**Background**

An integrator equips land surveyors and farm advisers, who need pictures of a site while they still stand on it. It wants a small quadcopter that carries a camera, processes the pictures on board and sends them over the mobile network. One person carries it to the field, flies it from grass or stubble, and repairs it there.

**Goals**

- Hover for 12 minutes on 80% of one 14.8 V battery charge, drawing at most 230 W.
- Carry a 230 g payload: an 85 x 56 mm computer board and a modem board (both with M2.5 holes at 58 x 49 mm), a 25 x 24 mm camera board (M2 holes at 21 x 12.5 mm), their mounting, and two adhesive antennas of 110 x 20 mm.
- Peak thrust of at least twice the take-off weight.
- Camera set by hand anywhere from level to straight down, and staying there.
- Less than half of the frame's vibration at hover speed reaches the payload and the motion sensors.
- A broken arm or propeller is changed in the field with hand tools, without soldering.

**Constraints**

- 300 craft a year.
- Frame parts, without motors, electronics and battery, cost at most 150 euros a craft, tooling included over three years.
- Take-off mass at most 2 kg.
- Existing carrying cases hold the craft by its motors, 480 mm apart across the diagonals.
- Turning propellers stay within an 800 mm circle; height at most 400 mm.
- Apart from the landing gear, nothing hangs lower than 40 mm above the ground.
- Survives a 3 g landing on level ground.
- The compass sits at least 100 mm from any lead that carries motor current.
- Dry weather, up to 35 °C.

**Design reasoning**

**What the flight asks for**

I plan for 1,750 g at take-off, which leaves 250 g below the limit. Hover then takes 17.2 N, or 4.3 N a rotor. Twice the weight is 34 N, so each rotor must reach about 9 N. A 3 g landing puts 1.75 x 9.81 x 3 = 52 N into the landing gear.

**Propellers that fit the circle and the power**

The cases fix the motors on a 480 mm diagonal, so neighbouring rotors stand 340 mm apart. With 267 mm propellers (10.5 inch class) the four discs cover 0.224 m², and ideal hover power is 17.2^1.5 / √(2 x 1.225 x 0.224) = 96 W. If 50 to 55% of the electrical power reaches the air, the rotors draw 175 to 193 W. The electronics add about 14 W.

An 8 inch propeller needs 127 W ideal, or 230 W even at the better efficiency, which leaves nothing of the limit for the electronics. A 9.4 inch one (236 mm) needs 109 W ideal. With the electronics that makes 212 to 232 W and 12.4 to 11.3 minutes, so the poor end misses both targets. A larger pack would mend the time but raise the power, and with more than about 80 g extra the thrust falls below twice the weight. A 12 inch propeller would save more power and still fit the circle. But torque at equal thrust grows with diameter: 0.158 N·m at peak becomes 0.18 N·m, which is 15 A in an 800 rpm/V motor (0.012 N·m/A) and all that it is rated for. At 10.5 inches the peak is 13.2 A, and 20 A speed controllers have room.

Speed at equal thrust falls with the square of the diameter. A 9.4 inch propeller gives 9 N at 9,000 rpm, so this one needs 9,000 x (236/267)² = 7,030 rpm. With about 0.15 Ω in the motor that takes 7,030 / 800 + 13.2 x 0.15 = 10.8 V. At 13 V the motor would draw 18 A, more than its rating, so the autopilot scales the throttle to 10.8 V at the motor, however full the pack is. From a pack that sags to 13 V the four motors then take 4 x 13.2 x 10.8 / 13 = 44 A, and the electronics 1 A. The propellers screw onto M6 threads, right-hand and left-hand, so that drive torque tightens them. Electric braking stays off, as it would unscrew them.

**Pack behind, payload ahead**

Stacking the computer under the battery would lengthen the legs by at least the pack's 27 mm. I put them one behind the other on two carbon rails, 10 x 8 mm and 60 mm apart, under the hub. The payload at 76 mm forward gives 230 x 76 = 17,500 g·mm; the 360 g pack at 43 mm aft gives 15,500. The power module and battery plug at the tail make up most of the rest. Hangers grip the rails through rubber grommets, which slide when wetted with alcohol, so the balance can be trimmed.

**A hub that is also the wiring**

Two 1.6 mm glass-epoxy plates, 17 mm apart, hold the arm roots. The lower one is a heavy-copper circuit board that shares out 45 A at peak through a 60 A fuse. This saves a separate distribution board, which helps the cost target. The controllers' supply leads are soldered to it. Their motor leads end in bullet plugs, so an arm comes away without soldering.

**Arms: one moulding instead of a kit**

A carbon tube arm is stiffer, but each needs a hub clamp and a motor mount as well. At 1,200 arms a year and 150 euros a frame, I choose one moulding in 30% glass-filled nylon with pad, truss and screw bosses in one shot. Peak thrust bends it with 9 N x 176 mm = 1.6 N·m at the outer root screws. A 4 mm carbon rod, bonded low in the spine, stiffens it. I estimate 3.4 mm of lift at the tip and a first mode near 27 Hz, both to be tested.

**Landing gear off the arms**

Legs under the motors would put 13 N on each arm in the 3 g landing, more than peak thrust does. I bolt two 16 x 14 mm carbon legs to the lower hub plate instead, splayed 18° so that the skids stand 192 mm apart. With 26 N on a skid, a leg sees 26 x 51.5 = 1,340 N·mm over 166 mm³, or 8 MPa. If all 52 N lands on one skid end, the 10 x 8 tube sees 52 x 112 / 58 = 100 MPa. Roll-wrapped carbon tube bears about 500 MPa. Moulded clamps join the tubes, so a broken one is replaced alone.

**Keeping the shake out**

Thrust goes with speed squared, so hover is at about 7,030 x √(4.3/9) = 4,860 rpm, or 81 Hz. The payload hangs on four hollow silicone dampers. At 40 Shore A they would give about 50 Hz, and undamped theory passes 1/((81/50)² − 1) = 0.62, more than the half allowed. At 30 Shore A they have about 0.68 of that stiffness, so they give 41 Hz and pass 0.34. The autopilot's dampers would give 57 Hz at 20 Shore A and pass 0.98. At 10 Shore A, with about 0.56 of the stiffness, they give 43 Hz and pass 0.39. A slack tie through each payload damper catches the payload if the rubber tears.

**Camera, cooling and compass**

The camera cradle turns on two screws against rubber washers of 1 mm squeezed to 0.8. Its back meets the yoke at level and at straight down.

Computer, modem and fans give off 9.8 W in their case. Two 20 mm fans at half their free flow move 0.5 l/s, so the air warms by 9.8 / (1.2 x 1,005 x 0.0005) = 16 K.

The compass stands on an aluminium mast with stainless set screws. Flats on the rod and unlike pegs under its housing fix the heading.

**How each family is made**

- Arms, leg sockets, tee halves and rail hangers are moulded in glass-filled nylon. There are 1,200 of most of them a year, which pays for moulds; the 600 leg sockets need the filled nylon's strength. Arms, sockets and tee halves get draft, and the parting lines keep slides few.
- Cases, hooks, battery hangers and the puck are printed in PA12: 300 to 600 lightly loaded pieces a year do not carry a mould. The camera yoke and cradle are printed in resin.
- Flat plates are routed glass-epoxy and need no tool. The lower hub plate and the regulator board are made as circuit boards.
- The mast's foot and seat are turned from 6061-T6, and its rod is sawn from bar and given two milled flats.
- Pads and the battery liner are cut from sheet. The antenna plate is clear polycarbonate, cut and bent hot. The skid sleeves are moulded foam.
- Motors, propellers, controllers, tubes, dampers and the other electronics are bought.

**Cables**

Each motor's three leads drop through an opening in the arm to the controller tied beneath. The controllers' signal leads rise through the window in the top plate. The camera ribbon loops behind the pivot, with slack for the tilt. A regulator board above the battery feeds the computer 5 V.

**Assembly and field repair**

Leads are soldered to the bare lower plate first. Legs, arms and controllers follow, then the loaded rails from below, the top plate, autopilot and mast. Battery and propellers come last. To change an arm, one removes four screws above and two below, cuts a tie, pulls three bullets and draws the arm outward. Four more screws move its motor to the new arm. On the right, the radio lifts off its mushroom fastener first. The front arms' lower screws take a short key, because the antenna plate lies below them.

**Check against the brief**

- Hover time and power: 43.8 Wh at 189 to 207 W gives 13.9 to 12.7 minutes. In the thinner air of 35 °C the poor end becomes 213 W and 12.3 minutes. Both rest on the assumed 50 to 55%, so neither target is shown until the hover power has been measured. The 12 minutes hold as long as 47% of the rotors' power reaches the air, or 49% at 35 °C.
- Payload, 230 g with the given boards: met.
- Thrust: 36 N against 17.2 N, 2.1 times, in air at 15 °C; to be tested. At 35 °C the air is 6% thinner and leaves about 34 N, with nothing to spare over twice the weight. Before release the throttle limit must therefore rise above 10.8 V, for which the motors' 15 A rating leaves room.
- Camera range: met, with stops at 0 and 90°; holding by friction is to be tested.
- Vibration: 0.34 and 0.39 by estimate; to be tested. The arm's higher modes may lie near hover speed, so the first flight log must be read for this.
- Field repair: met; an arm takes two hex keys, a cutter and a new tie, and a propeller unscrews.
- Volume: 300 a year, met by the processes chosen.
- Cost: not costed, so the 150 euros are still open. The parts, and the moulds spread over 900 craft, must be priced before release. The shared arm moulding, the hub plate that carries the current and the tool-free plates serve it.
- Mass: 1,750 g estimated; to be weighed.
- Motor diagonal: 480 mm at the motor seats, met.
- Propeller circle: 480 + 267 = 747 mm, met.
- Height: 327 mm, met.
- Ground clearance: about 46 mm at the camera ribbon, at its lowest part-way through the tilt, met.
- 3 g landing: legs and skids hold by the sums above; the leg sockets, at an estimated 54 MPa of 110, and the hub plates are to be tested. A landing on one skid end loads the hub plates much harder, at an estimated 196 MPa of about 300.
- Compass: over 130 mm from the nearest motor-current lead, met.
- 35 °C: outlet air at about 51 °C; processor temperature to be tested. The motors and the case are vented, so the craft stays out of rain.

The loss of one rotor brings the craft down. Four rotors leave no spare, so the manual forbids flight over people and keeps them clear of where it could fall. Whether that is enough stays open: the integrator must be asked if the craft needs a parachute or six rotors instead.

design.py (build123d, millimetres) builds the pieces and their assembly, and ends with product, the parts list, where each made piece names the folder of its shop programs. Its other words: bodies: what moves as one, the first standing still; joins: how the copies of a body hold; joints: a tree, each at 0 in the pose drawn; stops: copies that meet at the end of a range; cables: drawn only; order: each copy with the way it comes from, and how far; show: about six seconds of the product at work; yearly: how many are made in a year; spec: the ratings, loads, sizes and flows of such a product; drives: what moves each axis; tools: tool points with their payload; balances: it walks, flies, swims or balances. Part 1 of 3:

FILE: design.py
"""Field survey quadcopter, 480 mm motor diagonal. +x is forward, z up from the ground."""
from math import atan2, cos, degrees, radians, sin, tan

from build123d import *


# ---- General
DRAFT = 1
PLATE_T = 1.6
SCREW_D, SCREW_HOLE = 2.5, 2.7  # M2.5 holds the airframe
INSERT_HOLE, INSERT_L = 3.5, 4  # the catalogue's hole, d + 1; an insert is drawn as set, without its knurl, which is 0.3 to 0.5 larger and melts into the wall
NUT_AF, NUT_H, LOCK_NUT_H = 5, 2, 2.75
TAPE_T = 1  # double-sided foam tape
PRINT_PLAY = 0.3  # between printed pieces; at a rim it lets the screws bear on the bosses
PLUG_GRIP = 0.02  # a plug in its sprung socket

# ---- Hub
DECK_Z = 168  # underside of the power plate
ROOT_H = 17
DECK_TOP = DECK_Z + PLATE_T
ROOT_Z = DECK_TOP + ROOT_H
ROOF_Z = ROOT_Z + PLATE_T
DECK_OUTLINE = [(100, 29), (69, 29), (69, 41), (43, 57)]  # one quarter
DECK_SLOTS_X, DECK_SLOT = (80, 91), (40, 5)
DECK_WINDOW = (22, 12)
ESC_PAD_R, MAIN_PAD_X, FEED_PAD = 30, -37, (-48, -14)  # pairs of solder holes
HEAVY_Y, HEAVY_HOLE, LIGHT_Y, LIGHT_HOLE = 3.6, 3, 2.4, 1.6  # half pitch and hole for 2.5 and 0.75 mm2 wire
FINGER_R, FINGER_ROOT, WAIST = 69, 48, 41
TAIL_X, TAIL_W = -80, 40  # shelf for the control receiver, between the hangers' screws
ROOF_WINDOW_D = 24

# ---- Arms: x runs out from the hub's centre, z = 0 is the top of the root
ARM_ANGLES = (-45, 135, 45, -135)  # rotors 1 to 4: front right, rear left, front left, rear right
ROTOR_R, RISE = 240, 4
ROOT_X, KNEE_X, ROOT_HALF = 42, 76, 15
ARM_MID, ARM_TIP = (145, 10.5), (224, 8.5)  # x, half width
BELLY_IN, BELLY_OUT = (88, 9), (216, 5)  # x, depth
RAIL_T, RIB_T, SPINE_HALF, ROOT_DEPTH, ROOT_RAIL_T = 2.4, 1.6, 3.6, 7, 3.2
CREASE_DEPTH, FACET = 4, 7  # below the crease the flanks lean in
ROOT_SCREWS_X, ROOT_SCREW_Y, BOSS_D, BOSS_HOLE_L = (46, 64), 10.5, 7, 6
FOOT_X = ROOT_SCREWS_X[1]  # the foot screws stand outside the rails, where a straight driver reaches them
ROOT_SCREWS = [(x, y) for x in ROOT_SCREWS_X for y in (-ROOT_SCREW_Y, ROOT_SCREW_Y)]
FOOT_SCREWS = [(FOOT_X, y) for y in (-ROOT_SCREW_Y, ROOT_SCREW_Y)]
KEEL_DEPTH, KEEL_POCKET, KEEL_POCKET_X = 11, (16, 3.4, 4), 53  # the spine runs on through the root
LATTICE_X, LATTICE_PITCH, LATTICE_COUNT = 83, 7, 17
LEAD_HOLE_X, LEAD_HOLE = 209, (14, 8)
ROD_D, ROD_X, ROD_L, ROD_DEPTH, ROD_SLOPE, ROD_OVERRUN = 4, 50, 150, 8.9, 5.4, 9  # bonded low in the spine, from between the root screws
PAD_D, PAD_T, PAD_FLOOR, PAD_RIM, PAD_SEAT_D, PAD_HOLE_D = 42, 5, 3, 2.6, 29, 9
RIM_ARC = 300
PAD_Z = (ROTOR_R - KNEE_X) * tan(radians(RISE))
ESC_X, ESC_SIZE, TIE_X, TIE_W = 117, (57, 24, 8), 15, 3
BULLET_PITCH, BULLET_D, BULLET_L = 6, 3.5, 7

# ---- Motors: z = 0 is the pad
MOTOR_HOLES = [(r * cos(radians(a)), r * sin(radians(a))) for r, a in ((8, 45), (9.5, 135), (8, 225), (9.5, 315))]  # 16 x 19 motor pattern
BASE_D, BASE_T, BASE_VENT_R, BASE_VENT_W, BASE_VENT_H = 27, 4.5, 11, 5, 1.6
OUTLET_R, OUTLET, OUTLET_Z = 17, (7, 3.2), 2  # sleeve that leads the phases out, clear of the bell
STATOR_Z, STATOR_D, STATOR_H = 7, 23, 12
STATOR_TOP = STATOR_Z + STATOR_H
BELL_D, RING_Z, CAP_Z, CAP_TOP, CAP_CEILING, CAP_CHAMFER, AIR_GAP = 28.4, 5, 21, 25.5, 23, 2, 0.25
CAP_VENTS, CAP_VENT_R, CAP_VENT_W, CAP_VENT_Z = 6, 9.5, 6, 22
SHAFT_D = 4
THREAD_D, THREAD_L = 6, 8  # M6 propeller thread

# ---- Propellers: z = 0 is the top of the bell
HUB_D, HUB_H, HUB_FOOT_D, BLADE_Z = 14.6, 13.5, 12, 7.5
NUT_SHANK_D, NUT_Z, NUT_DOME_D, NUT_DOME_H, NUT_TAPPED = 9, 0.5, 13.4, 5, 9.5
# radius, leading edge y and z, chord, blade angle, thickness: a blade of the 10.5 x 5.5 inch class
BLADE = [(4, 4, 8.3, 8, 14, 3.6), (12, 4.5, 8.7, 10.5, 19, 3.2), (25, 8.5, 10.1, 21.5, 22, 3), (38.5, 11.3, 11, 34, 22, 2.8), (52, 10.7, 10.4, 30.5, 19, 2.6),
         (70, 9, 9.4, 25, 16.5, 2.1), (90.5, 6.8, 8.6, 20.5, 14, 1.7), (111, 4.5, 7.9, 16.4, 12, 1.4), (124.5, 2.3, 7.4, 13, 10.5, 1), (133.5, -3.4, 6.7, 5.7, 10, 0.6)]
AEROFOIL = [(0, 0), (0.02, 0.4), (0.08, 0.72), (0.18, 0.94), (0.32, 1), (0.55, 0.83), (0.8, 0.48), (1, 0)]  # share of chord, share of thickness
CAMBER, TRAILING_T = 0.05, 0.3
BLADE_ANGLES = (110, 125, 91, 66)

# ---- Legs: y of a leg's own frame runs up the leg from the skid's axis
SKID_Y, SPLAY, SLEEVE_D = 96, 18, 19
SKID_Z = SLEEVE_D / 2
SMALL_TUBE_D, LEG_D, TUBE_WALL, SKID_L = 10, 16, 1, 258
LEG_L = (DECK_Z - SKID_Z) / cos(radians(SPLAY))
SOCKET_Y = SKID_Y - (DECK_Z - SKID_Z) * tan(radians(SPLAY))
SOCKET_D, SOCKET_L, SOCKET_SLIT, FLANGE, FLANGE_T, FLANGE_Y = 20.6, 17, 1.2, (48, 18), 4, 1
SOCKET_BORE, SOCKET_LEAD_IN = 16.03, 0.5  # reamed: a slip fit on the ground tube
SOCKET_TAPER = 3  # the collar thickens toward the flange
RELIEF_W, RELIEF_END = 3, 5  # a round-ended slot under the flange frees the ears and a third of the collar
SOCKET_HOLES = [(x, y) for x in (-20, 20) for y in (-3, 6)]
PINCH_X, PINCH_DOWN, PINCH_W, EAR_L = 12, 13, 9.6, 10  # the screw pulls in the middle of the band that the slot frees
PINCH_SEAT = PINCH_W / 2 + 0.07  # head and nut bear on the ears' drafted faces
TRAP_DEPTH, TRAP_PLAY = 1.5, 0.25  # a channel in the inboard ear holds the pinch nut
TEE_H, TEE_D, TEE_BAR_D, TEE_BAR_L, TEE_FLOOR, TEE_GAP = 27, 20, 14, 37, 12.5, 0.25
TEE_EAR_D, TEE_CORE_DEPTH, TEE_SCREWS = 9, 3.5, [(-12, 22.7, 4), (12, 22.7, 4), (0, 8.7, 5)]  # x, y, height of the seat
SLEEVE_X, SLEEVE_L, SLEEVE_GROOVES, SLEEVE_GROOVE = 19, 100, 5, 1.6
CAP_D, CAP_L, CAP_END = 12.4, 12, 2
SLEEVE_BORE, CAP_BORE = SMALL_TUBE_D - 0.8, SMALL_TUBE_D - 0.6  # both are stretched on

# ---- Rails and what hangs on them
RAIL_Y, RAIL_Z, RAIL_L = 30, 156, 255
EYE_D, EYE_BORE, EYE_T, GROMMET_D, GROMMET_LIP = 18, 13, 7, 15.5, 1.2
GROMMET_BORE, GROMMET_LAND, GROMMET_MOUTH = 9.4, 2.5, 10.8  # squeezed between rail and eye: wetted it slides by hand, dry it grips
TUBE_CHAMFER = 0.4
HANGER_X, HANGER_W, HANGER_SCREW_Y = 63, 20, 6
HOOKS_X, HOOK_Z, HOOK_HALF, HOOK_SCREW_Y, BAR_T = (28, 115), 139.5, 12, 5.5, 4
CRADLES_X, CRADLE_Z, CRADLE_HALF, POST_Y, POST_L = (-83, -13), 126.6, 24, 15, 18
HOOK_WINDOW, CRADLE_WINDOW = [(16.5, -11), (28, -9), (21.5, -4)], [(23, -24), (31.5, -10), (24.2, -8)]  # y, z from between the rails
CRADLE_MID, POST_X = sum(CRADLES_X) / 2, (CRADLES_X[1] - CRADLES_X[0]) / 2
POSTS = [(x, y) for x in (-POST_X, POST_X) for y in (-POST_Y, POST_Y)]
REGULATOR, REGULATOR_Z = (78, 37), CRADLE_Z + BAR_T
REGULATOR_IN, REGULATOR_OUT = (-24, -9), (25, -4)  # its terminals
FEED_PLUG, FEED_PLUG_Z = (5.2, 10.2, 7), REGULATOR_Z + PLATE_T + 10.1  # XT30, on top of the board's socket
BATTERY, BATTERY_X, BATTERY_PAD_T, LINER_T = (126, 48, 27), -43, 2, 1
BATTERY_NOSE, CELLS, BATTERY_CAP = BATTERY_X + BATTERY[0] / 2, 4, 18
TRAY_REAR, TRAY_W, TRAY_Z, TRAY_WINDOW = -94, 54, CRADLE_Z - POST_L - PLATE_T, (14, 20)
STOP, STOP_T, STOP_DROP = (20, 28), 2, 10  # keeps the pack 8 mm from the damped payload
STOP_SCREWS = [(BATTERY_NOSE - 14, y) for y in (-8, 8)]
BATTERY_PAD = (84, BATTERY[1] - 2)
BATTERY_Z = TRAY_Z - BATTERY_PAD_T - LINER_T - BATTERY[2]
STRAP_X, STRAP_W, STRAP_T = -40, 20, 1.5

# ---- Payload: x = 0 is the middle of the computer's case
CASE_X, CASE, CASE_Z, CASE_SEAM, CASE_WALL = 76, (96, 64, 27), 104, 12, 2
CASE_TOP = CASE_Z + CASE[2]
CASE_SLOTS, CASE_SLOT_PITCH, CASE_SLOT_W, FLUTE_DEPTH, FLUTE_ON_TOP = 13, 4.2, 2.2, 0.8, 6
CASE_CHAMFER, PANEL_SEAM, PANEL_T = 0.8, 0.5, 3
CARD_NOTCH = (13, 18, 11)  # bares 7 mm of the memory card to a fingertip
FAN, FAN_T, FAN_Y = 20, 6, 19.5  # two fans behind the grille blow between the boards
FAN_X, FAN_Z = (CASE[0] - FAN_T) / 2 - CASE_WALL, CASE_WALL + FAN / 2
SINK, PROCESSOR_Y = (25, 25, 7), 4.5
PI, PI_EDGE, PI_T, PI_Z = (85, 56), 39.5, 1.4, 20.6  # Raspberry Pi 4 outline, parts downward
PI_HOLES = [(PI_EDGE - 3.5 - x, y) for x in (0, 58) for y in (-24.5, 24.5)]  # 58 x 49 pattern
PI_PORTS = [(PI_EDGE - 11.2, 9, 3.2), (PI_EDGE - 26, 7, 3), (PI_EDGE - 39.5, 7, 3)]  # USB-C and two micro HDMI: x, width, height
PORT_Y, PORT_L, PROCESSOR_X = -PI[1] / 2 - 1.25, 7.5, PI_EDGE - 29
USB_C, USB_C_L, USB_C_MATED = (8.25, 2.4), 6.65, 6.2  # USB Type-C plug shell
USB_C_WINDOW, HDMI_WINDOW = (13, 7), (11, 6.2)  # they pass the plugs' bodies (USB Type-C: 12.35 x 6.5 at most)
USB_A_PORTS = [(PI_EDGE - PI[0] - 2, y, PI_Z - 4.5) for y in (-19, -1)]  # mouths for the leads to modem and autopilot
HEADER, HEADER_Y = (51, 5, 8.5), 24.5  # 40 pins
PI_JACK_X, STACK_L = PI_EDGE - 54, 12
MODEM_Z, MODEM_PORT_X = PI_Z - STACK_L - PLATE_T, 24
USB_C_PORTS = [(x, z - PI_PORTS[0][2] / 2) for x, z in ((PI_PORTS[0][0], PI_Z), (MODEM_PORT_X, MODEM_Z))]  # x, z: computer, modem
RIBBON_X, RIBBON_SLOT = PI_EDGE + 3, (3, 18)  # way for the camera's ribbon
TONGUES_X = (-40, 8)
COAX_X, COAX_NOTCH = 32.4, 2  # the antennas' leads leave at the seam
DAMPERS = [(x, y) for x in (-35, 27) for y in (-43, 43)]
DAMPER_NECK, DAMPER_LIP_D, DAMPER_LIP, DAMPER_EAR_D = 7, 11, 1.8, 14
DAMPER_BORE, DAMPER_BELLY, DAMPER_CONE, DAMPER_GRIP = 5, 7.5, 2.5, 0.4  # hollow, so that they ring at half the rotors' speed
WHITE_D, WHITE_GAP, CARRIER_T = 15, HOOK_Z + BAR_T - CASE_TOP - PLATE_T, 2
KEEPER_W, KEEPER_T, KEEPER_LOOP, KEEPER_SLACK = 2.5, 1, 7.5, 2.5
SPARE_HOLES = [(25, 0), *[(x, y) for x in (20, 30) for y in (-9, 9)]]
CLEAR_T, WING_Y, WING_R, WING_ANGLE, WING_L, WING_X = 2, 40, 3, 50, 24, (-48, 58)
LTE, LTE_X = (110, 20, 0.3), 5
PIVOT_X, PIVOT_Z, CHEEK_Y, CHEEK_T, BACK_X, BACK_T, BACK_H = 105, 70, 13, 3, 5, 2, 19
FRICTION_D, FRICTION_T, FRICTION_GAP, FRICTION_SEAT = 8, 1, 0.8, 0.4  # rubber washers that keep the camera's tilt
YOKE_Y, YOKE_LEAD_IN = CHEEK_Y + CHEEK_T - FRICTION_SEAT + FRICTION_GAP, 0.8
PIVOT_NUT_AF, PIVOT_POCKET = 5.5, 2
CAMERA, CAMERA_X, CAMERA_NUT_H = (25, 24, 1), 8.5, 1.6
CAMERA_HOLES = [(y, z) for y in (-10.5, 10.5) for z in (-6.25, 6.25)]  # 21 x 12.5 pattern of the Raspberry Pi camera
CAMERA_EDGE, LENS_Z = 2, CAMERA_HOLES[0][1]  # the upper holes lie at the board's edge, the lens between the lower ones
CAMERA_FOOT_Z = CAMERA_HOLES[1][1] + CAMERA_EDGE - CAMERA[1]
CAMERA_SOCKET = (21, 5.5, 2.7)  # 15-way ribbon socket behind the board's lower edge, below the cradle's back

# ---- Autopilot, radios and mast
BLUE_DAMPERS, BLUE_D, BLUE_GAP = [(x, y) for x in (-21, 21) for y in (-18, 18)], 10, 14.5
PILOT_PLATE, PILOT_PAD_T = (56, 50), 2
PILOT, PILOT_WALL, PILOT_SEAM = (78, 50, 14), 1.5, 4
PILOT_Z = ROOF_Z + BLUE_GAP + PLATE_T + PILOT_PAD_T
PILOT_SCREWS = [(x, y) for x in (-33, 33) for y in (-20, 20)]
PILOT_PORTS = [(x, y) for x in (2, 14, 26) for y in (-12, 0, 12)]
PILOT_PORT, PILOT_PINS = (5, 10), (-35, 8, 32)  # sockets on top; servo pins at the rear: x, length, width
PILOT_CARD, PILOT_CARD_Z = (12, 1.6), 10  # slot for the log card
PILOT_USB, PILOT_USB_X, PILOT_USB_RECESS = (7.5, 5, 3.6), 16, 1.2  # USB Micro-B: a mated plug's body stands 1.3 off the mouth, so the socket reaches into a relief in the wall
PILOT_USB_Y = PILOT_USB_RECESS + (PILOT_USB[1] - PILOT[1]) / 2
BAROMETER_AT, BAROMETER_FOAM = (-24, -9), (10, 10, 5)
RADIO, RADIO_AT, RADIO_SEAM = (48, 26, 11), (2, -40), 6
RADIO_PAD, RADIO_PAD_AT, RADIO_PAD_T, SHELF_L = (42, 22), (0, -39), 4, 64  # on a shelf between the top plate's right fingers
WHIP_X, WHIP_D, WHIP_L, WHIP_BAND = -56, 8.6, 81, (24, 69)
MAST_AT, MAST_D, MAST_BORE, MAST_L, MAST_ROD_Z = (-12, 33), 4, 4.1, 92, 30
FOOT_D, FOOT_T, STEM_D, FOOT_H, FOOT_SCREW_X = 20, 4, 8, 43, 7
SEAT_D, SEAT_T, SEAT_H, SEAT_BORE = 32, 3, 13, 9
GRUB_D, GRUB_L, GRUB_IN, FLAT_L, FLAT_DEPTH = 2.5, 3, 4.5, 5, 0.5  # set screws on two flats in line give the compass its heading
MAST_FLATS = (FOOT_H - GRUB_IN - MAST_ROD_Z, MAST_L - SEAT_BORE + GRUB_IN)
PUCK_PEGS, PEG_L, PEG_PLAY, PUCK_KEY = [(13, 3), (-13, 2)], 3.5, 0.2, 3  # x, diameter: the puck fits its seat one way, and the receiver the puck
SEAT_Z = ROOF_Z + MAST_ROD_Z + MAST_L - SEAT_BORE
PUCK_D, PUCK_FOOT_D, PUCK_SEAM, PUCK_H, PUCK_WALL = 50, 38, 4.5, 12, 1.4
PUCK_Z = SEAT_Z + SEAT_H + TAPE_T
MODULE_AT, MODULE = (-79, 0), (34, 22, 9)  # power module

UP = (Align.CENTER, Align.CENTER, Align.MIN)
DOWN = (Align.CENTER, Align.CENTER, Align.MAX)


def outline(points, plane=Plane.XY, radius=0):
    """A polygon on a plane, with its corners rounded."""
    with BuildSketch(plane) as sketch:
        with BuildLine():
            Polyline(*points, close=True)
        make_face()
        if radius:
            fillet(sketch.vertices(), radius)
    return sketch.sketch


def slab(size, z=0, radius=0, at=(0, 0)):
    """A rectangle at height z."""
    with BuildSketch(Plane.XY.offset(z)) as sketch:
        with Locations(at):
            if radius:
                RectangleRounded(size[0], size[1], radius)
            else:
                Rectangle(size[0], size[1])
    return sketch.sketch


def corners_of(sketch):
    """The vertices at which the outline really turns."""
    def turns(vertex):
        ways = [e.tangent_at(end) for e in sketch.edges() for end in (0, 1) if (e.position_at(end) - Vector(vertex)).length < 0.001]
        return abs(ways[0].dot(ways[1])) < 0.99
    return [v for v in sketch.vertices() if turns(v)]


def mirrored(points):
    """Half an outline and its mirror image in y."""
    return [*points, *[(x, -y) for x, y in reversed(points)]]


def make_tube(diameter, length, bore):
    with BuildPart() as tube:
        Cylinder(diameter / 2, length, align=UP)
        if bore:
            Hole(bore / 2)
    return tube.part


def make_carbon_tube(length):
    with BuildPart() as tube:
        add(make_tube(SMALL_TUBE_D, length, SMALL_TUBE_D - 2 * TUBE_WALL))
        chamfer(tube.edges().filter_by(GeomType.CIRCLE).group_by(SortBy.RADIUS)[-1], TUBE_CHAMFER)
    return tube.part


# ================================================================ Arms and hub
def arm_top(x):
    return max(x - KNEE_X, 0) * tan(radians(RISE))


def arm_half_width(x):
    """On the parabola through knee, middle and tip."""
    marks = [(KNEE_X, ROOT_HALF), ARM_MID, ARM_TIP]
    return sum(w * (x - marks[i - 1][0]) * (x - marks[i - 2][0]) / ((at - marks[i - 1][0]) * (at - marks[i - 2][0])) for i, (at, w) in enumerate(marks))


BELLY = [(x, arm_top(x) - depth) for x, depth in (BELLY_IN, BELLY_OUT)]
BELLY_SLOPE = degrees(atan2(BELLY[1][1] - BELLY[0][1], BELLY[1][0] - BELLY[0][0]))
ON_PAD = Location((ROTOR_R, 0, PAD_Z), (0, -RISE, 0))
ON_ROD = Location((ROD_X, 0, -ROD_DEPTH), (0, 90 - ROD_SLOPE, 0))


def arm_belly(x):
    return BELLY[0][1] + (x - BELLY[0][0]) * tan(radians(BELLY_SLOPE))


def lattice_window(index, side):
    """One window of the truss; they point at the spine and at the side rail in turn."""
    x = LATTICE_X + index * LATTICE_PITCH
    wide, narrow = LATTICE_PITCH - RIB_T - 1.2, 0.7
    inner, outer = (wide, narrow) if index % 2 else (narrow, wide)
    edge = lambda at: side * (arm_half_width(at) - RAIL_T)
    corners = [(x - inner, side * SPINE_HALF), (x + inner, side * SPINE_HALF), (x + outer, edge(x + outer)), (x - outer, edge(x - outer))]
    return outline(corners[::side], Plane.XY.offset(arm_belly(x) - 1))


def arm_plan(plane, root):
    """The beam of the arm from above, without its pad."""
    with BuildSketch(plane) as plan:
        with BuildLine():
            Polyline((KNEE_X, ROOT_HALF), (root, ROOT_HALF), (root, -ROOT_HALF), (KNEE_X, -ROOT_HALF))
            for side in (1, -1):
                ThreePointArc(*[(x, side * y) for x, y in ((KNEE_X, ROOT_HALF), ARM_MID, ARM_TIP)])
            Line(ARM_TIP, (ARM_TIP[0], -ARM_TIP[1]))
        make_face()
    return plan.sketch


def arm_top_cores():
    with BuildPart() as cores:  # the root inserts' holes, and a pocket that thins the spine over the rod
        with Locations(*ROOT_SCREWS):
            Cylinder(INSERT_HOLE / 2, BOSS_HOLE_L, align=DOWN)
        extrude(slab(KEEL_POCKET, 0, 1, (KEEL_POCKET_X, 0)), -KEEL_POCKET[2], taper=DRAFT)
    return cores.part


def make_arm():
    end = ROTOR_R + PAD_D / 2 + 2
    side_view = [(ROOT_X - 1, 0), (KNEE_X, 0), (end, arm_top(end)), (end, arm_top(end) - PAD_T), BELLY[1], BELLY[0], (KNEE_X, -9.5),
                 (FOOT_X + 4, -ROOT_H), (FOOT_X - 7, -ROOT_H), (FOOT_X - 13, -ROOT_DEPTH), (ROOT_X - 1, -ROOT_DEPTH)]
    pad_top, crease = arm_top(end), Plane(Location((KNEE_X, 0, -CREASE_DEPTH), (0, -RISE, 0)) * Pos(-KNEE_X, 0))
    with BuildPart() as arm:
        with BuildSketch(Plane.XY.offset(pad_top)):
            add(arm_plan(Plane.XY, ROOT_X))
            with Locations((ROTOR_R, 0)):
                Circle(PAD_D / 2)
        extrude(amount=-pad_top - ROOT_H - 1, taper=DRAFT / 1.5)
        extrude(outline(side_view, Plane.XZ), PAD_D, both=True, mode=Mode.INTERSECT)
        with BuildPart(mode=Mode.PRIVATE) as facets:
            extrude(crease * slab((2 * LEAD_HOLE_X, PAD_D)), -ROOT_H)
            extrude(arm_plan(crease, ROOT_X - 10), -ROOT_H - 1, taper=FACET, mode=Mode.SUBTRACT)
        add(facets.part, mode=Mode.SUBTRACT)
        # root bay with its spine, cross rib and insert bosses
        bay = (KNEE_X - ROOT_X - RAIL_T, 2 * (ROOT_HALF - ROOT_RAIL_T))
        extrude(slab(bay, -ROOT_H - 1, 1, (KNEE_X - bay[0] / 2, 0)), ROOT_H + 2, taper=DRAFT / 1.5, mode=Mode.SUBTRACT)
        extrude(slab((KNEE_X - ROOT_X, 2 * SPINE_HALF), at=((KNEE_X + ROOT_X) / 2 + 1, 0)), -KEEL_DEPTH, taper=DRAFT / 1.5)
        extrude(slab((RAIL_T, 2 * ROOT_SCREW_Y), at=(FOOT_X, 0)), -KEEL_DEPTH, taper=DRAFT / 1.5)
        for x, depth in zip(ROOT_SCREWS_X, (ROOT_DEPTH, ROOT_H)):
            with Locations((x, ROOT_SCREW_Y), (x, -ROOT_SCREW_Y)):
                Cone(BOSS_D / 2 - depth * tan(radians(DRAFT / 1.5)), BOSS_D / 2, depth, align=DOWN)
                with Locations((0, 0, -depth)):
                    Cone(SCREW_HOLE / 2 + 0.2, SCREW_HOLE / 2, ROOT_H, align=UP, mode=Mode.SUBTRACT)
        with Locations(*[(x, y, -ROOT_H) for x, y in FOOT_SCREWS]):
            Cylinder(INSERT_HOLE / 2, BOSS_HOLE_L, align=UP, mode=Mode.SUBTRACT)
        add(arm_top_cores(), mode=Mode.SUBTRACT)
        # truss, opening for the motor leads, groove for the rod
        for index in range(LATTICE_COUNT):
            for side in (1, -1):
                extrude(lattice_window(index, side), BELLY_IN[1] + 3, dir=(0, 0, 1), taper=DRAFT, mode=Mode.SUBTRACT)
        extrude(slab(LEAD_HOLE, arm_belly(LEAD_HOLE_X) - 1, 2, (LEAD_HOLE_X, 0)), PAD_T + 3, taper=DRAFT, mode=Mode.SUBTRACT)
        with BuildSketch(Plane(ON_ROD).offset(-ROD_OVERRUN)):
            r = ROD_D / 2 + 0.05
            with BuildLine():
                ThreePointArc((0, r), (-r, 0), (0, -r))
                Polyline((0, -r), (7, -r - 0.15), (7, r + 0.15), (0, r))
            make_face()
        extrude(amount=ROD_L + 2 * ROD_OVERRUN, mode=Mode.SUBTRACT)
        # motor pad: cored from below, four vents, a low rim
        with BuildPart(mode=Mode.PRIVATE) as core:
            with Locations((ROTOR_R, 0, PAD_Z)):
                Cone(PAD_D / 2 - PAD_RIM + 0.1, PAD_D / 2 - PAD_RIM - 0.1, 10, align=DOWN)
            split(bisect_by=Plane(ON_PAD).offset(-PAD_FLOOR), keep=Keep.BOTTOM)
        add(core.part, mode=Mode.SUBTRACT)
        with BuildSketch(Plane.XY.offset(PAD_Z)):
            with Locations((ROTOR_R, 0)):
                Circle(PAD_D / 2 - PAD_RIM - 0.6)
                Circle(PAD_SEAT_D / 2, mode=Mode.SUBTRACT)
                for angle in (0, 90):
                    Rectangle(PAD_D, 8, rotation=angle, mode=Mode.SUBTRACT)
                Circle(PAD_HOLE_D / 2)
            with Locations(*[(ROTOR_R + x + 0.1, y) for x, y in MOTOR_HOLES]):
                Circle(1.75)
        extrude(amount=PAD_T, both=True, mode=Mode.SUBTRACT)
        with BuildSketch(Plane(ON_PAD * Rot(0, 0, -RIM_ARC / 2) * Rot(90, 0, 0))):
            with Locations((PAD_D / 2 - PAD_RIM / 2, -0.5)):
                Circle(PAD_RIM / 2 - 0.15)
        revolve(axis=Axis(ON_PAD), revolution_arc=RIM_ARC)
    return arm.part


def make_arm_rod():
    return make_tube(ROD_D, ROD_L, 0)


def around(points):
    """Points of one arm's frame, at all four arms."""
    return [(x * cos(radians(a)) - y * sin(radians(a)), x * sin(radians(a)) + y * cos(radians(a))) for a in ARM_ANGLES for x, y in points]


HANGERS = [(x, y) for x in (HANGER_X, -HANGER_X) for y in (-RAIL_Y, RAIL_Y)]
HANGER_SCREWS = [(x, y + dy) for x, y in HANGERS for dy in (-HANGER_SCREW_Y, HANGER_SCREW_Y)]
SOCKET_SCREWS = [(x, side * (SOCKET_Y + y)) for side in (-1, 1) for x, y in SOCKET_HOLES]
MAST_SCREWS = [(MAST_AT[0] + x, MAST_AT[1]) for x in (-FOOT_SCREW_X, FOOT_SCREW_X)]


def make_power_plate():
    half = [*DECK_OUTLINE, *[(-x, y) for x, y in reversed(DECK_OUTLINE)]]
    with BuildPart() as plate:
        with BuildSketch():
            add(outline(mirrored(half), radius=3))
            with Locations(*[(side * x, 0) for x in DECK_SLOTS_X for side in (1, -1)]):
                SlotOverall(*DECK_SLOT, rotation=90, mode=Mode.SUBTRACT)
            RectangleRounded(*DECK_WINDOW, 3, mode=Mode.SUBTRACT)
            with Locations(*around(FOOT_SCREWS), *HANGER_SCREWS, *SOCKET_SCREWS):
                Circle(SCREW_HOLE / 2, mode=Mode.SUBTRACT)
            with Locations(*around(mirrored([(ESC_PAD_R, HEAVY_Y)])), *mirrored([(MAIN_PAD_X, HEAVY_Y)])):
                Circle(HEAVY_HOLE / 2, mode=Mode.SUBTRACT)
            with Locations(FEED_PAD), GridLocations(0, 2 * LIGHT_Y, 1, 2):
                Circle(LIGHT_HOLE / 2, mode=Mode.SUBTRACT)
        extrude(amount=PLATE_T)
    return plate.part


def make_top_plate():
    with BuildPart() as plate:
        with BuildSketch() as sketch:
            with BuildLine():
                finger = around(mirrored([(FINGER_ROOT, -ROOT_HALF), (FINGER_R, -ROOT_HALF)]))
                for index, following in ((0, 2), (2, 1), (1, 3), (3, 0)):
                    between = radians(ARM_ANGLES[index] + 45)
                    Polyline(*finger[4 * index:4 * index + 4])
                    ThreePointArc(finger[4 * index + 3], (WAIST * cos(between), WAIST * sin(between)), finger[4 * following])
            make_face()
            with Locations((TAIL_X / 2, 0)):
                Rectangle(-TAIL_X, TAIL_W)
            with Locations(MAST_AT):
                Circle(FOOT_D / 2 + 0.5)  # seat of the mast
            with Locations(RADIO_PAD_AT):
                Rectangle(SHELF_L, RADIO_PAD[1] + 1)
            fillet(corners_of(sketch), 1.5)
            Circle(ROOF_WINDOW_D / 2, mode=Mode.SUBTRACT)
            with Locations(*BLUE_DAMPERS):
                Circle(DAMPER_NECK / 2, mode=Mode.SUBTRACT)
            with Locations(*around(ROOT_SCREWS), *MAST_SCREWS):
                Circle(SCREW_HOLE / 2, mode=Mode.SUBTRACT)
        extrude(amount=PLATE_T)
    return plate.part


def make_speed_controller():
    length, width, height = ESC_SIZE
    with BuildPart() as esc:  # sleeved board; x = 0 is its battery end, z = 0 the face on the arm
        with Locations((length / 2, 0, -height / 2)):
            Box(length, width, height)
        fillet(esc.edges().filter_by(Axis.X), 2.5)
        with BuildSketch(Plane.YZ.offset(length)):
            with Locations((0, -height / 2)), GridLocations(BULLET_PITCH, 0, 3, 1):
                Circle(BULLET_D / 2)
        extrude(amount=-BULLET_L, mode=Mode.SUBTRACT)
        with Locations(Location((0, 0, -height / 2), (0, -90, 0))):
            Cylinder(3.2, 8, align=UP)  # capacitor
    return esc.part


def make_bullet():
    with BuildPart() as bullet:  # 3.5 mm bullet plug in its sleeve
        Cylinder((BULLET_D + PLUG_GRIP) / 2, BULLET_L - 0.5, align=DOWN)
        Cylinder(2.4, 9, align=UP)
    return bullet.part


def make_cable_tie():
    x = ESC_X + TIE_X - TIE_W / 2
    top, half, (_, width, height) = arm_top(x) - arm_belly(x), arm_half_width(x) - 0.1, ESC_SIZE
    with BuildPart() as tie:
        with BuildSketch(Plane.YZ):
            with BuildLine():
                Polyline((width / 2, -height), (width / 2, 0), (half, top), (-half, top), (-width / 2, 0), (-width / 2, -height), close=True)
            inside = make_face()
            offset(amount=1)
            with Locations((-width / 2 - 2.5, -height / 2)):
                Rectangle(4, 4.5)
            add(inside, mode=Mode.SUBTRACT)
        extrude(amount=TIE_W / 2, both=True)
    return tie.part


# ================================================================ Motors and propellers
def make_motor_base():
    r, hub = BASE_D / 2, STATOR_D / 4
    profile = [(0, 0), (r - 0.5, 0), (r, 0.5), (r, BASE_T), (hub, BASE_T), (hub, STATOR_Z), (STATOR_D / 2, STATOR_Z), (STATOR_D / 2, STATOR_TOP), (0, STATOR_TOP)]
    with BuildPart() as base:  # the motor's fixed part
        revolve(outline(profile, Plane.XZ), Axis.Z)
        with BuildSketch():
            with PolarLocations(BASE_VENT_R + BASE_VENT_W / 2, 3, -90, 270):
                SlotCenterToCenter(BASE_VENT_W, BASE_VENT_W)
        extrude(amount=BASE_VENT_H, mode=Mode.SUBTRACT)
        with BuildSketch(Plane.YZ.offset(-OUTLET_R)):
            with Locations((0, OUTLET_Z)):
                SlotOverall(*OUTLET)
        extrude(amount=OUTLET_R - BASE_VENT_R)
        with Locations(*MOTOR_HOLES):
            Cylinder(1.5, BASE_T, align=UP, mode=Mode.SUBTRACT)
        with Locations((0, 0, BASE_T)):
            Cylinder(SHAFT_D / 2, STATOR_TOP, align=UP, mode=Mode.SUBTRACT)
    return base.part


def make_motor_bell():
    rim, bore, stud, top, seam = BELL_D / 2, STATOR_D / 2 + AIR_GAP, THREAD_D / 2, CAP_TOP + THREAD_L, 0.3
    profile = [(0, RING_Z), (SHAFT_D / 2, RING_Z), (SHAFT_D / 2, STATOR_TOP), (stud, STATOR_TOP), (stud, CAP_CEILING), (bore, CAP_CEILING), (bore, RING_Z), (rim - seam, RING_Z), (rim, RING_Z + seam),
               (rim, CAP_Z - seam), (rim - seam, CAP_Z), (rim, CAP_Z + seam), (rim, CAP_TOP - CAP_CHAMFER), (rim - CAP_CHAMFER, CAP_TOP), (stud, CAP_TOP), (stud, top - 0.7), (stud - 0.7, top), (0, top)]
    with BuildPart() as bell:  # the motor's turning part: magnet ring, vented cap and shaft
        revolve(outline(profile, Plane.XZ), Axis.Z)
        with BuildSketch(Plane.XY.offset(CAP_VENT_Z)):
            with PolarLocations(CAP_VENT_R + CAP_VENT_W / 2, CAP_VENTS):
                SlotCenterToCenter(CAP_VENT_W, CAP_VENT_W)
        extrude(amount=CAP_TOP - CAP_VENT_Z, mode=Mode.SUBTRACT)
    return bell.part


def make_hub_nut():
    r, dome = NUT_SHANK_D / 2, NUT_DOME_D / 2
    with BuildPart() as nut:
        with BuildSketch(Plane.XZ):
            with BuildLine():
                Polyline((0, HUB_H + NUT_DOME_H), (0, NUT_Z + NUT_TAPPED), (THREAD_D / 2, NUT_Z + NUT_TAPPED), (THREAD_D / 2, NUT_Z), (r, NUT_Z), (r, HUB_H), (dome, HUB_H))
                TangentArc((0, HUB_H + NUT_DOME_H), (dome, HUB_H), tangent=(1, 0))
            make_face()
        revolve(axis=Axis.Z)
    return nut.part


def blade_line(row):
    """Camber line of one blade section, from the leading edge back: y, z, thickness."""
    _, y, z, chord, angle, thickness = row
    return [(y - chord * s * cos(radians(angle)), z - chord * s * sin(radians(angle)) + 4 * CAMBER * chord * s * (1 - s), max(share * thickness, TRAILING_T * s)) for s, share in AEROFOIL]


def blade_section(row):
    with BuildSketch(Plane.YZ.offset(row[0])) as section:
        with BuildLine():
            upper, lower = ([(y, z + side * t / 2) for y, z, t in blade_line(row)] for side in (1, -1))
            Spline(*reversed(upper), *lower[1:])  # round at the nose
            Line(lower[-1], upper[-1])
        make_face()
    return section.sketch


def make_propeller_ccw():
    with BuildPart() as blade:
        loft([blade_section(row) for row in BLADE])
    with BuildPart() as propeller:
        with BuildSketch(Plane.XZ):
            with BuildLine():
                Polyline((NUT_DOME_D / 2, HUB_H), (0, HUB_H), (0, 0), (HUB_FOOT_D / 2, 0))
                TangentArc((HUB_D / 2, BLADE_Z), (HUB_FOOT_D / 2, 0), tangent=(0, -1))
                TangentArc((HUB_D / 2, BLADE_Z), (NUT_DOME_D / 2, HUB_H), tangent=(0, 1))
            make_face()
        revolve(axis=Axis.Z)
        with PolarLocations(0, 2):
            add(blade.part)
        Hole(NUT_SHANK_D / 2)
    return propeller.part


def make_propeller_cw():
    with BuildPart() as propeller:
        add(mirror(make_propeller_ccw(), Plane.XZ, mode=Mode.PRIVATE))
    return propeller.part


# ================================================================ Landing gear
DOWN_LEG = Location((0, 0, 0), (180 + SPLAY, 0, 0))  # in a socket: z runs down the leg, which splays toward +y


def socket_core():
    with BuildPart() as core:  # the bore as moulded
        with Locations(DOWN_LEG):
            Cone(LEG_D / 2 - 1, LEG_D / 2 - 0.2, 2.2 * SOCKET_L)
    return core.part


def socket_relief():
    """The slot between flange and collar, on the side of the ears; it widens outward."""
    r, reach = RELIEF_W / 2, FLANGE[0]
    opening = reach * tan(radians(DRAFT))
    with BuildPart() as slot:
        with BuildSketch(Plane.XZ.offset(-SOCKET_D)):
            with Locations((-RELIEF_END - r, -FLANGE_T - r)):
                Circle(r)
            add(outline([(-RELIEF_END - r, -FLANGE_T), (-reach, -FLANGE_T), (-reach, -FLANGE_T - RELIEF_W - opening), (-RELIEF_END - r, -FLANGE_T - RELIEF_W)]))
        extrude(amount=2 * SOCKET_D)
    return slot.part


def make_leg_socket(drilled=True):
    shift, shrink = FLANGE_T * tan(radians(SPLAY)), 0.25
    taper = tan(radians(SOCKET_TAPER))
    with BuildPart() as socket:
        with Locations(DOWN_LEG * Pos(0, 0, -5)):
            Cone(SOCKET_D / 2 + (SOCKET_L + 5) * taper, SOCKET_D / 2, SOCKET_L + 5, align=UP)
        ears = Plane(DOWN_LEG).offset(SOCKET_L) * slab((EAR_L, PINCH_W + TRAP_DEPTH), radius=0.8, at=(-PINCH_X + 0.5, TRAP_DEPTH / 2))
        extrude(ears, -SOCKET_L - 2, taper=-DRAFT / 1.5)
        slit = Plane(DOWN_LEG).offset(SOCKET_L) * slab((12, SOCKET_SLIT + 0.3), at=(-PINCH_X + 0.5, 0))
        extrude(slit, -SOCKET_L, taper=DRAFT / 1.5, mode=Mode.SUBTRACT)
        trap = Plane(DOWN_LEG).offset(SOCKET_L) * slab((NUT_AF + TRAP_PLAY, 2 * TRAP_DEPTH), at=(-PINCH_X, PINCH_W / 2 + TRAP_DEPTH))
        extrude(trap, PINCH_DOWN - SOCKET_L - 0.6 * NUT_AF, taper=DRAFT / 1.5, mode=Mode.SUBTRACT)
        split(bisect_by=Plane.XY, keep=Keep.BOTTOM)
        loft([slab(FLANGE, 0, 3, (0, FLANGE_Y)), slab((FLANGE[0] - shrink, FLANGE[1] - shrink), -FLANGE_T, 3, (0, FLANGE_Y + shift))])
        add([socket_core(), socket_relief()], mode=Mode.SUBTRACT)
        if drilled:
            with Locations(DOWN_LEG * Pos(0, 0, SOCKET_L)):
                CounterSinkHole(SOCKET_BORE / 2, SOCKET_BORE / 2 + SOCKET_LEAD_IN, 2 * SOCKET_L, 90)
            with Locations(*SOCKET_HOLES):
                Cylinder(SCREW_HOLE / 2, FLANGE_T + 1, align=DOWN, mode=Mode.SUBTRACT)
            with Locations(DOWN_LEG * Pos(-PINCH_X, 0, PINCH_DOWN) * Rot(90, 0, 0)):
                Cylinder(SCREW_HOLE / 2, 2 * PINCH_W, mode=Mode.SUBTRACT)
    return socket.part


LEG_TUBE_L = LEG_L - TEE_FLOOR


def make_leg_tube():
    with BuildPart() as tube:
        add(make_tube(LEG_D, LEG_TUBE_L + LEG_D, LEG_D - 2 * TUBE_WALL))
        split(bisect_by=Plane(Location((0, 0, LEG_TUBE_L), (-SPLAY, 0, 0))), keep=Keep.BOTTOM)  # the mitre bears on the power plate, and so sets the skid fore and aft
    return tube.part


def leg_seat():
    """The room for the leg tube in a tee half; its floor has draft."""
    with BuildPart() as room:
        with Locations(Location((0, TEE_FLOOR - 1, 0), (-90, 0, 0))):
            Cylinder(LEG_D / 2, 2 * TEE_H, align=UP)
        extrude(slab((2 * LEG_D, 2 * TEE_H), at=(0, TEE_FLOOR - 0.15 + TEE_H)), LEG_D, taper=DRAFT, mode=Mode.INTERSECT)
    return room.part


def tee_cores():
    with BuildPart() as pins:  # two pockets thin the web between the tubes
        with Locations((-5.2, TEE_SCREWS[2][1]), (5.2, TEE_SCREWS[2][1])):
            Cone(2.1, 1.9, TEE_CORE_DEPTH, align=UP)
    return pins.part


def make_tee_half():
    with BuildPart() as tee:
        revolve(outline([(0, 0), (TEE_BAR_D / 2 - 0.5, 0), (TEE_D / 2, TEE_FLOOR - 2), (TEE_D / 2, TEE_H + 1), (0, TEE_H + 1)]), Axis.Y)
        Cylinder(TEE_BAR_D / 2, TEE_BAR_L + 1, rotation=(0, 90, 0))
        x, y, seat = TEE_SCREWS[1]
        with BuildSketch():  # both ears run into the collar at their full width
            with Locations((0, y)):
                SlotCenterToCenter(2 * x, TEE_EAR_D)
        extrude(amount=seat + NUT_H, taper=DRAFT)
        extrude(slab((TEE_BAR_L, 2 * TEE_H)), TEE_D, taper=DRAFT, mode=Mode.INTERSECT)
        add(leg_seat(), mode=Mode.SUBTRACT)
        Cylinder(SMALL_TUBE_D / 2, TEE_BAR_L + 1, rotation=(0, 90, 0), mode=Mode.SUBTRACT)
        for x, y, seat in TEE_SCREWS:
            with BuildSketch(Plane.XY.offset(seat)):
                with Locations((x, y)):
                    RegularPolygon(NUT_AF / 2 + 0.05, 6, major_radius=False, rotation=30)
            extrude(amount=TEE_D / 2, taper=-DRAFT, mode=Mode.SUBTRACT)
            with Locations((x, y)):
                Hole(SCREW_HOLE / 2)
        add(tee_cores(), mode=Mode.SUBTRACT)
        split(bisect_by=Plane.XY.offset(TEE_GAP))  # the halves stand apart, so that the screws squeeze the tubes
    return tee.part


def make_skid_tube():
    return make_carbon_tube(SKID_L)


def make_skid_sleeve():
    with BuildPart() as sleeve:
        Cylinder(SLEEVE_D / 2, SLEEVE_L, align=UP)
        chamfer(sleeve.edges().filter_by(GeomType.CIRCLE), 1.5)
        with Locations(*[(0, 0, SLEEVE_L * (i + 1) / (SLEEVE_GROOVES + 1)) for i in range(SLEEVE_GROOVES)]):
            Torus(SLEEVE_D / 2, SLEEVE_GROOVE / 2, mode=Mode.SUBTRACT)
        Hole(SLEEVE_BORE / 2)
    return sleeve.part


def make_skid_cap():
    with BuildPart() as cap:
        Cylinder(CAP_D / 2, CAP_L, align=UP)
        fillet(cap.edges().sort_by(Axis.Z)[-1], 2)
        Cylinder(CAP_BORE / 2, CAP_L - CAP_END, align=UP, mode=Mode.SUBTRACT)
    return cap.part


# ================================================================ Rails, hangers and battery
def make_rail():
    return make_carbon_tube(RAIL_L)


def make_grommet():
    bore, neck, lip = GROMMET_BORE / 2, EYE_BORE / 2, GROMMET_D / 2
    half = [(bore, GROMMET_LAND / 2), (GROMMET_MOUTH / 2, EYE_T / 2 + GROMMET_LIP), (lip, EYE_T / 2 + GROMMET_LIP), (lip, EYE_T / 2), (neck, EYE_T / 2)]
    with BuildPart() as grommet:
        revolve(outline(mirrored(half), Plane.XZ), Axis.Z)
    return grommet.part


HANGER_H, HANGER_HOLE, HANGER_CORE = DECK_Z - RAIL_Z, 5, (3, 4.6, 3)  # the foot is cored between its inserts


def make_rail_hanger():
    with BuildPart() as hanger:  # the origin is on the rail's axis
        with BuildSketch(Plane.YZ):
            with BuildLine():
                Polyline((-EYE_D / 2, 0), (-HANGER_W / 2, HANGER_H), (HANGER_W / 2, HANGER_H), (EYE_D / 2, 0))
                ThreePointArc((EYE_D / 2, 0), (0, -EYE_D / 2), (-EYE_D / 2, 0))
            make_face()
            Circle(EYE_BORE / 2, mode=Mode.SUBTRACT)
        extrude(amount=EYE_T / 2, both=True)
        with Locations((0, HANGER_SCREW_Y, HANGER_H), (0, -HANGER_SCREW_Y, HANGER_H)):
            Hole(INSERT_HOLE / 2, HANGER_HOLE)
        extrude(slab(HANGER_CORE, HANGER_H, 1), -HANGER_CORE[2], mode=Mode.SUBTRACT)
    return hanger.part


def make_sling(bottom, half, window, screw_y, hole_d):
    """A bar that hangs from both rails on two windowed struts; the origin lies between the rails."""
    z = bottom - RAIL_Z
    strut = [(half, z), (RAIL_Y + 6.5, -6), (RAIL_Y - 7, 5), (half - 4.5, z + BAR_T + 0.5), (half - 4.5, z)]
    with BuildPart() as sling:
        with BuildSketch(Plane.YZ):
            add(outline(strut))
            with Locations((RAIL_Y, 0)):
                Circle(EYE_D / 2)
                Circle(EYE_BORE / 2, mode=Mode.SUBTRACT)
            add(outline(window, radius=0.6), mode=Mode.SUBTRACT)
            mirror(about=Plane.YZ)
            with Locations((0, z + BAR_T / 2)):
                Rectangle(2 * half - 2, BAR_T)
        extrude(amount=EYE_T / 2, both=True)
        with Locations((0, screw_y, z), (0, -screw_y, z)):
            Cylinder(hole_d / 2, BAR_T, align=UP, mode=Mode.SUBTRACT)
    return sling.part


def make_payload_hook():
    return make_sling(HOOK_Z, HOOK_HALF + 3, HOOK_WINDOW, HOOK_SCREW_Y, INSERT_HOLE)


def make_battery_hanger():
    return make_sling(CRADLE_Z, CRADLE_HALF, CRADLE_WINDOW, POST_Y, SCREW_HOLE + 0.1)


def make_regulator_board():
    with BuildPart() as board:
        extrude(slab(REGULATOR, radius=2), PLATE_T)
        with Locations(*POSTS):
            Hole(SCREW_HOLE / 2)
        with Locations(REGULATOR_OUT), GridLocations(0, 2 * LIGHT_Y, 1, 2):
            Hole(LIGHT_HOLE / 2)
    return board.part


def make_battery_tray():
    with BuildPart() as tray:  # the origin lies between its standoffs
        with BuildSketch() as sketch:
            with Locations(((TRAY_REAR + BATTERY_NOSE) / 2 - CRADLE_MID, 0)):
                Rectangle(BATTERY_NOSE - TRAY_REAR, TRAY_W)
            with Locations(*[(STRAP_X - CRADLE_MID, side * TRAY_W / 2) for side in (1, -1)]):
                Rectangle(STRAP_W + 5, TRAY_W - BATTERY[1] + 1, mode=Mode.SUBTRACT)  # notches for the strap
            fillet(sketch.vertices(), 1.5)
            with Locations((-POST_X / 2, 0)):
                RectangleRounded(*TRAY_WINDOW, 3, mode=Mode.SUBTRACT)
            with Locations(*POSTS, *[(x - CRADLE_MID, y) for x, y in STOP_SCREWS]):
                Circle(SCREW_HOLE / 2, mode=Mode.SUBTRACT)
        extrude(amount=PLATE_T)
    return tray.part

def make_battery_stop():
    length, width = STOP
    profile = [(0, 0), (0, -PLATE_T - STOP_DROP), (STOP_T, -PLATE_T - STOP_DROP), (STOP_T, STOP_T), (-length, STOP_T), (-length, 0)]
    with BuildPart() as stop:  # hooked over the tray's front edge
        extrude(outline(profile, Plane.XZ), width / 2, both=True)
        fillet(stop.faces().sort_by(Axis.Z)[0].edges().filter_by(Axis.X), 3)
        with Locations(*[(x - BATTERY_NOSE, y) for x, y in STOP_SCREWS]):
            Hole(SCREW_HOLE / 2 + 0.05)
    return stop.part


def make_battery_pad(thickness=BATTERY_PAD_T):
    with BuildPart() as pad:
        extrude(slab(BATTERY_PAD, radius=2), thickness)
        with Locations(*POSTS):
            Hole(3)  # ways to the tray's screws
    return pad.part


def make_battery_liner():
    return make_battery_pad(LINER_T)  # grips the cells and keeps them below the screw heads


def make_battery():
    with BuildPart() as battery:
        Box(*BATTERY, align=UP)
        fillet(battery.faces().sort_by(Axis.X)[0].edges().filter_by(Axis.Y), 9)
        fillet(battery.edges().filter_by(Axis.X), 2.5)
        with BuildSketch(Plane.YZ.offset(BATTERY_CAP - BATTERY[0] / 2)):  # the seams between the cells, ahead of the taped end
            with Locations((0, BATTERY[2] / 2)), GridLocations(BATTERY[1] + 1, BATTERY[2] / CELLS, 2, CELLS - 1):
                Circle(1.2)
        extrude(amount=BATTERY[0], mode=Mode.SUBTRACT)
    return battery.part


def make_strap():
    height = TRAY_Z + PLATE_T - BATTERY_Z
    with BuildPart() as strap:
        with BuildSketch(Plane.YZ):
            with Locations((0, height / 2)):
                RectangleRounded(BATTERY[1] + 2 * STRAP_T, height + 2 * STRAP_T, 3)
                RectangleRounded(BATTERY[1], height, 1, mode=Mode.SUBTRACT)
        extrude(amount=STRAP_W / 2, both=True)
    return strap.part


# ================================================================ Payload
def make_damper(gap, ball_d, upper_t=PLATE_T):
    """z = 0 is the underside of the lower plate."""
    bore, neck, lip, top = DAMPER_BORE / 2, (DAMPER_NECK + DAMPER_GRIP) / 2, DAMPER_LIP_D / 2, PLATE_T + gap + upper_t
    seat, under = min(ball_d / 2 - 0.6, lip - 0.5), PLATE_T + gap
    with BuildPart() as damper:
        with BuildSketch(Plane.XZ):
            with BuildLine():
                Polyline((seat, PLATE_T), (neck, PLATE_T), (neck, 0), (lip, 0), (lip, -DAMPER_LIP / 2), (lip - 1, -DAMPER_LIP), (bore, -DAMPER_LIP),
                         (bore, PLATE_T), (DAMPER_BELLY / 2, PLATE_T + DAMPER_CONE), (DAMPER_BELLY / 2, under - DAMPER_CONE), (bore, under),
                         (bore, top + DAMPER_LIP), (lip - 1, top + DAMPER_LIP), (lip, top + DAMPER_LIP / 2), (lip, top), (neck, top), (neck, under), (seat, under))
                ThreePointArc((seat, under), (ball_d / 2, PLATE_T + gap / 2), (seat, PLATE_T))
            make_face()
        revolve(axis=Axis.Z)
    return damper.part


def make_payload_damper():
    return make_damper(WHITE_GAP, WHITE_D, CARRIER_T)  # 30 Shore A: about 41 Hz under 0.2 kg


def make_autopilot_damper():
    return make_damper(BLUE_GAP, BLUE_D)  # 10 Shore A: about 43 Hz under 46 g


def make_keeper():
    """A slack tie through a damper and round the eyes of both plates; z = 0 is the damper's top, and the loop lies toward +x."""
    height = PLATE_T + WHITE_GAP + CARRIER_T + 2 * DAMPER_LIP + KEEPER_SLACK
    inner = DAMPER_BORE / 2 - 0.5
    with BuildPart() as keeper:
        with BuildSketch(Plane.XZ):
            with BuildLine():
                Polyline((inner + KEEPER_LOOP / 2, 0), (inner, 0), (inner, -height), (inner + KEEPER_LOOP / 2, -height))
                ThreePointArc((inner + KEEPER_LOOP / 2, -height), (inner + KEEPER_LOOP + 1, -height / 2), (inner + KEEPER_LOOP / 2, 0))
            loop = make_face()
            offset(amount=KEEPER_T)
            with Locations((inner + KEEPER_LOOP / 2, -height - KEEPER_T)):
                Rectangle(3.5, 2 * KEEPER_T)  # its lock
            add(loop, mode=Mode.SUBTRACT)
        extrude(amount=KEEPER_W / 2, both=True)
    return keeper.part


def make_damper_plate(spine, holes, thickness=PLATE_T, gusset=0, notch=False):
    """A spine (from x, to x, width) with two cross bars that end in the dampers' eyes."""
    (rear, _), (_, reach), (front, _), _ = DAMPERS
    with BuildPart() as plate:
        with BuildSketch() as sketch:
            with Locations(((spine[0] + spine[1]) / 2, 0)):
                Rectangle(spine[1] - spine[0], spine[2])
            with Locations((rear, 0), (front, 0)):
                SlotCenterToCenter(2 * reach, DAMPER_EAR_D, rotation=90)
            if gusset:
                root, tip = DAMPER_EAR_D / 2, reach - DAMPER_EAR_D / 2
                add(outline(mirrored([(front - root, tip), (front - root - gusset, spine[2] / 2 + 2), (rear + root + gusset, spine[2] / 2 + 2), (rear + root, tip)])))
            if notch:
                with Locations((CASE[0] / 2, 0)):
                    Rectangle(2 * CARD_NOTCH[0], CARD_NOTCH[1], mode=Mode.SUBTRACT)
            fillet(corners_of(sketch), 1.8)
            with Locations(*DAMPERS):
                Circle(DAMPER_NECK / 2, mode=Mode.SUBTRACT)
            with Locations(*holes):
                Circle(SCREW_HOLE / 2, mode=Mode.SUBTRACT)
        extrude(amount=thickness)
    return plate.part


HOOK_SCREWS = [(x - CASE_X, y) for x in HOOKS_X for y in (-HOOK_SCREW_Y, HOOK_SCREW_Y)]


def make_upper_damper_plate():
    return make_damper_plate((HOOKS_X[0] - CASE_X - 4, HOOKS_X[1] - CASE_X + 4, 19), HOOK_SCREWS, CARRIER_T, gusset=19)


def make_lower_damper_plate():
    return make_damper_plate((DAMPERS[0][0] - 11, PI_HOLES[0][0] + 5, 58), PI_HOLES + SPARE_HOLES, notch=True)


def make_case():
    """The computer's case before it is parted."""
    length, width, height = CASE
    front = length / 2
    with BuildPart() as case:
        extrude(slab(CASE, radius=2), height)
        chamfer(case.faces().sort_by(Axis.Z)[-1].edges(), CASE_CHAMFER)
        extrude(slab((length - 2 * CASE_WALL, width - 2 * CASE_WALL), CASE_WALL, 1), height - 2 * CASE_WALL, mode=Mode.SUBTRACT)
        with Locations(*PI_HOLES):
            Cylinder(3, MODEM_Z, align=UP)
            with Locations((0, 0, height)):
                Cylinder(3, height - PI_Z - PI_T, align=DOWN)
            Hole(SCREW_HOLE / 2 + 0.05)
        # the fans stand in pockets behind the grille, which is open in front of them
        with Locations((FAN_X, FAN_Y, CASE_WALL), (FAN_X, -FAN_Y, CASE_WALL)):
            with Locations((-1.4, 0)):
                Box(FAN_T, FAN - 4, 2, align=UP)
            with Locations((-PRINT_PLAY / 2, 0)):
                Box(FAN_T + PRINT_PLAY, FAN + PRINT_PLAY, FAN + 1, align=UP, mode=Mode.SUBTRACT)
        for y in [(i - CASE_SLOTS // 2) * CASE_SLOT_PITCH for i in range(CASE_SLOTS)]:
            with Locations((front, y, height)):  # a flute runs up the front and over the top edge
                Box(2 * FLUTE_DEPTH, CASE_SLOT_W, height - 1.5, align=DOWN, mode=Mode.SUBTRACT)
                Box(2 * FLUTE_ON_TOP, CASE_SLOT_W, FLUTE_DEPTH, align=DOWN, mode=Mode.SUBTRACT)
            if abs(abs(y) - FAN_Y) < FAN / 2:
                with Locations((front, y, CASE_SEAM / 2 + 0.5), (front, y, 1.5 * CASE_SEAM - 0.5)):
                    Box(2 * CASE_WALL, CASE_SLOT_W, 8, mode=Mode.SUBTRACT)
        with Locations((front, 0, height)):
            Box(2 * CARD_NOTCH[0], CARD_NOTCH[1], 2 * CARD_NOTCH[2], mode=Mode.SUBTRACT)
        # the air leaves round the network and USB sockets behind, and by slots on the left
        with Locations((-front, 0, PI_Z + 0.3)):
            Box(3 * CASE_WALL, PI[1] - 1, 17, align=DOWN, mode=Mode.SUBTRACT)
        with Locations((-20, width / 2, CASE_SEAM / 2 + 0.5), (-20, width / 2, 1.5 * CASE_SEAM)), GridLocations(CASE_SLOT_PITCH, 0, 7, 1):
            Box(CASE_SLOT_W, 2 * CASE_WALL, 7, mode=Mode.SUBTRACT)
        # ports on the right
        with BuildSketch(Plane.XZ.offset(width / 2)):
            with Locations(*USB_C_PORTS):
                RectangleRounded(*USB_C_WINDOW, 1.5)
            with Locations(*[(x, PI_Z - high / 2) for x, _, high in PI_PORTS[1:]]):
                RectangleRounded(*HDMI_WINDOW, 2.5)
            with Locations((PI_JACK_X, PI_Z - 3)):
                Circle(3.2)
        extrude(amount=-CASE_WALL, mode=Mode.SUBTRACT)
        with Locations((RIBBON_X, 0, 0)):
            Box(*RIBBON_SLOT, 3 * CASE_WALL, mode=Mode.SUBTRACT)
    return case.part


def make_computer_tub():
    with BuildPart() as tub:
        add(make_case())
        split(bisect_by=Plane.XY.offset(CASE_SEAM - PRINT_PLAY), keep=Keep.BOTTOM)
        with Locations(*[(x, side * (CASE[1] / 2 - CASE_WALL - PRINT_PLAY - 0.6), CASE_SEAM + 1.5) for x in TONGUES_X for side in (1, -1)]):
            Box(6, 1.2, 2, align=DOWN)  # tongues that locate the lid
        with Locations(*[(x, side * (CASE[1] / 2 - CASE_WALL - 0.6), CASE_SEAM - PRINT_PLAY) for x in TONGUES_X for side in (1, -1)]):
            Box(6, 1.8, 3, align=DOWN)
        with Locations(*[(COAX_X, side * CASE[1] / 2, CASE_SEAM - PRINT_PLAY) for side in (1, -1)]):
            Box(COAX_NOTCH, 2 * CASE_WALL, COAX_NOTCH, align=DOWN, mode=Mode.SUBTRACT)
        with Locations(*[(CASE[0] / 2 - PANEL_T, side * CASE[1] / 2) for side in (1, -1)]):
            Box(PANEL_SEAM, 2 * PANEL_SEAM, CASE_SEAM, align=UP, mode=Mode.SUBTRACT)  # seam beside the grille
    return tub.part


def make_computer_lid():
    with BuildPart() as lid:
        add(make_case())
        split(bisect_by=Plane.XY.offset(CASE_SEAM))
    return lid.part


def usb_c_mouth(x):
    """The room for the plug's shell in a socket under a board."""
    with BuildPart() as room:
        with BuildSketch(Plane.XZ.offset(-PORT_Y)):
            with Locations((x, -PI_PORTS[0][2] / 2)):
                SlotOverall(*USB_C)
        extrude(amount=-USB_C_MATED)
    return room.part
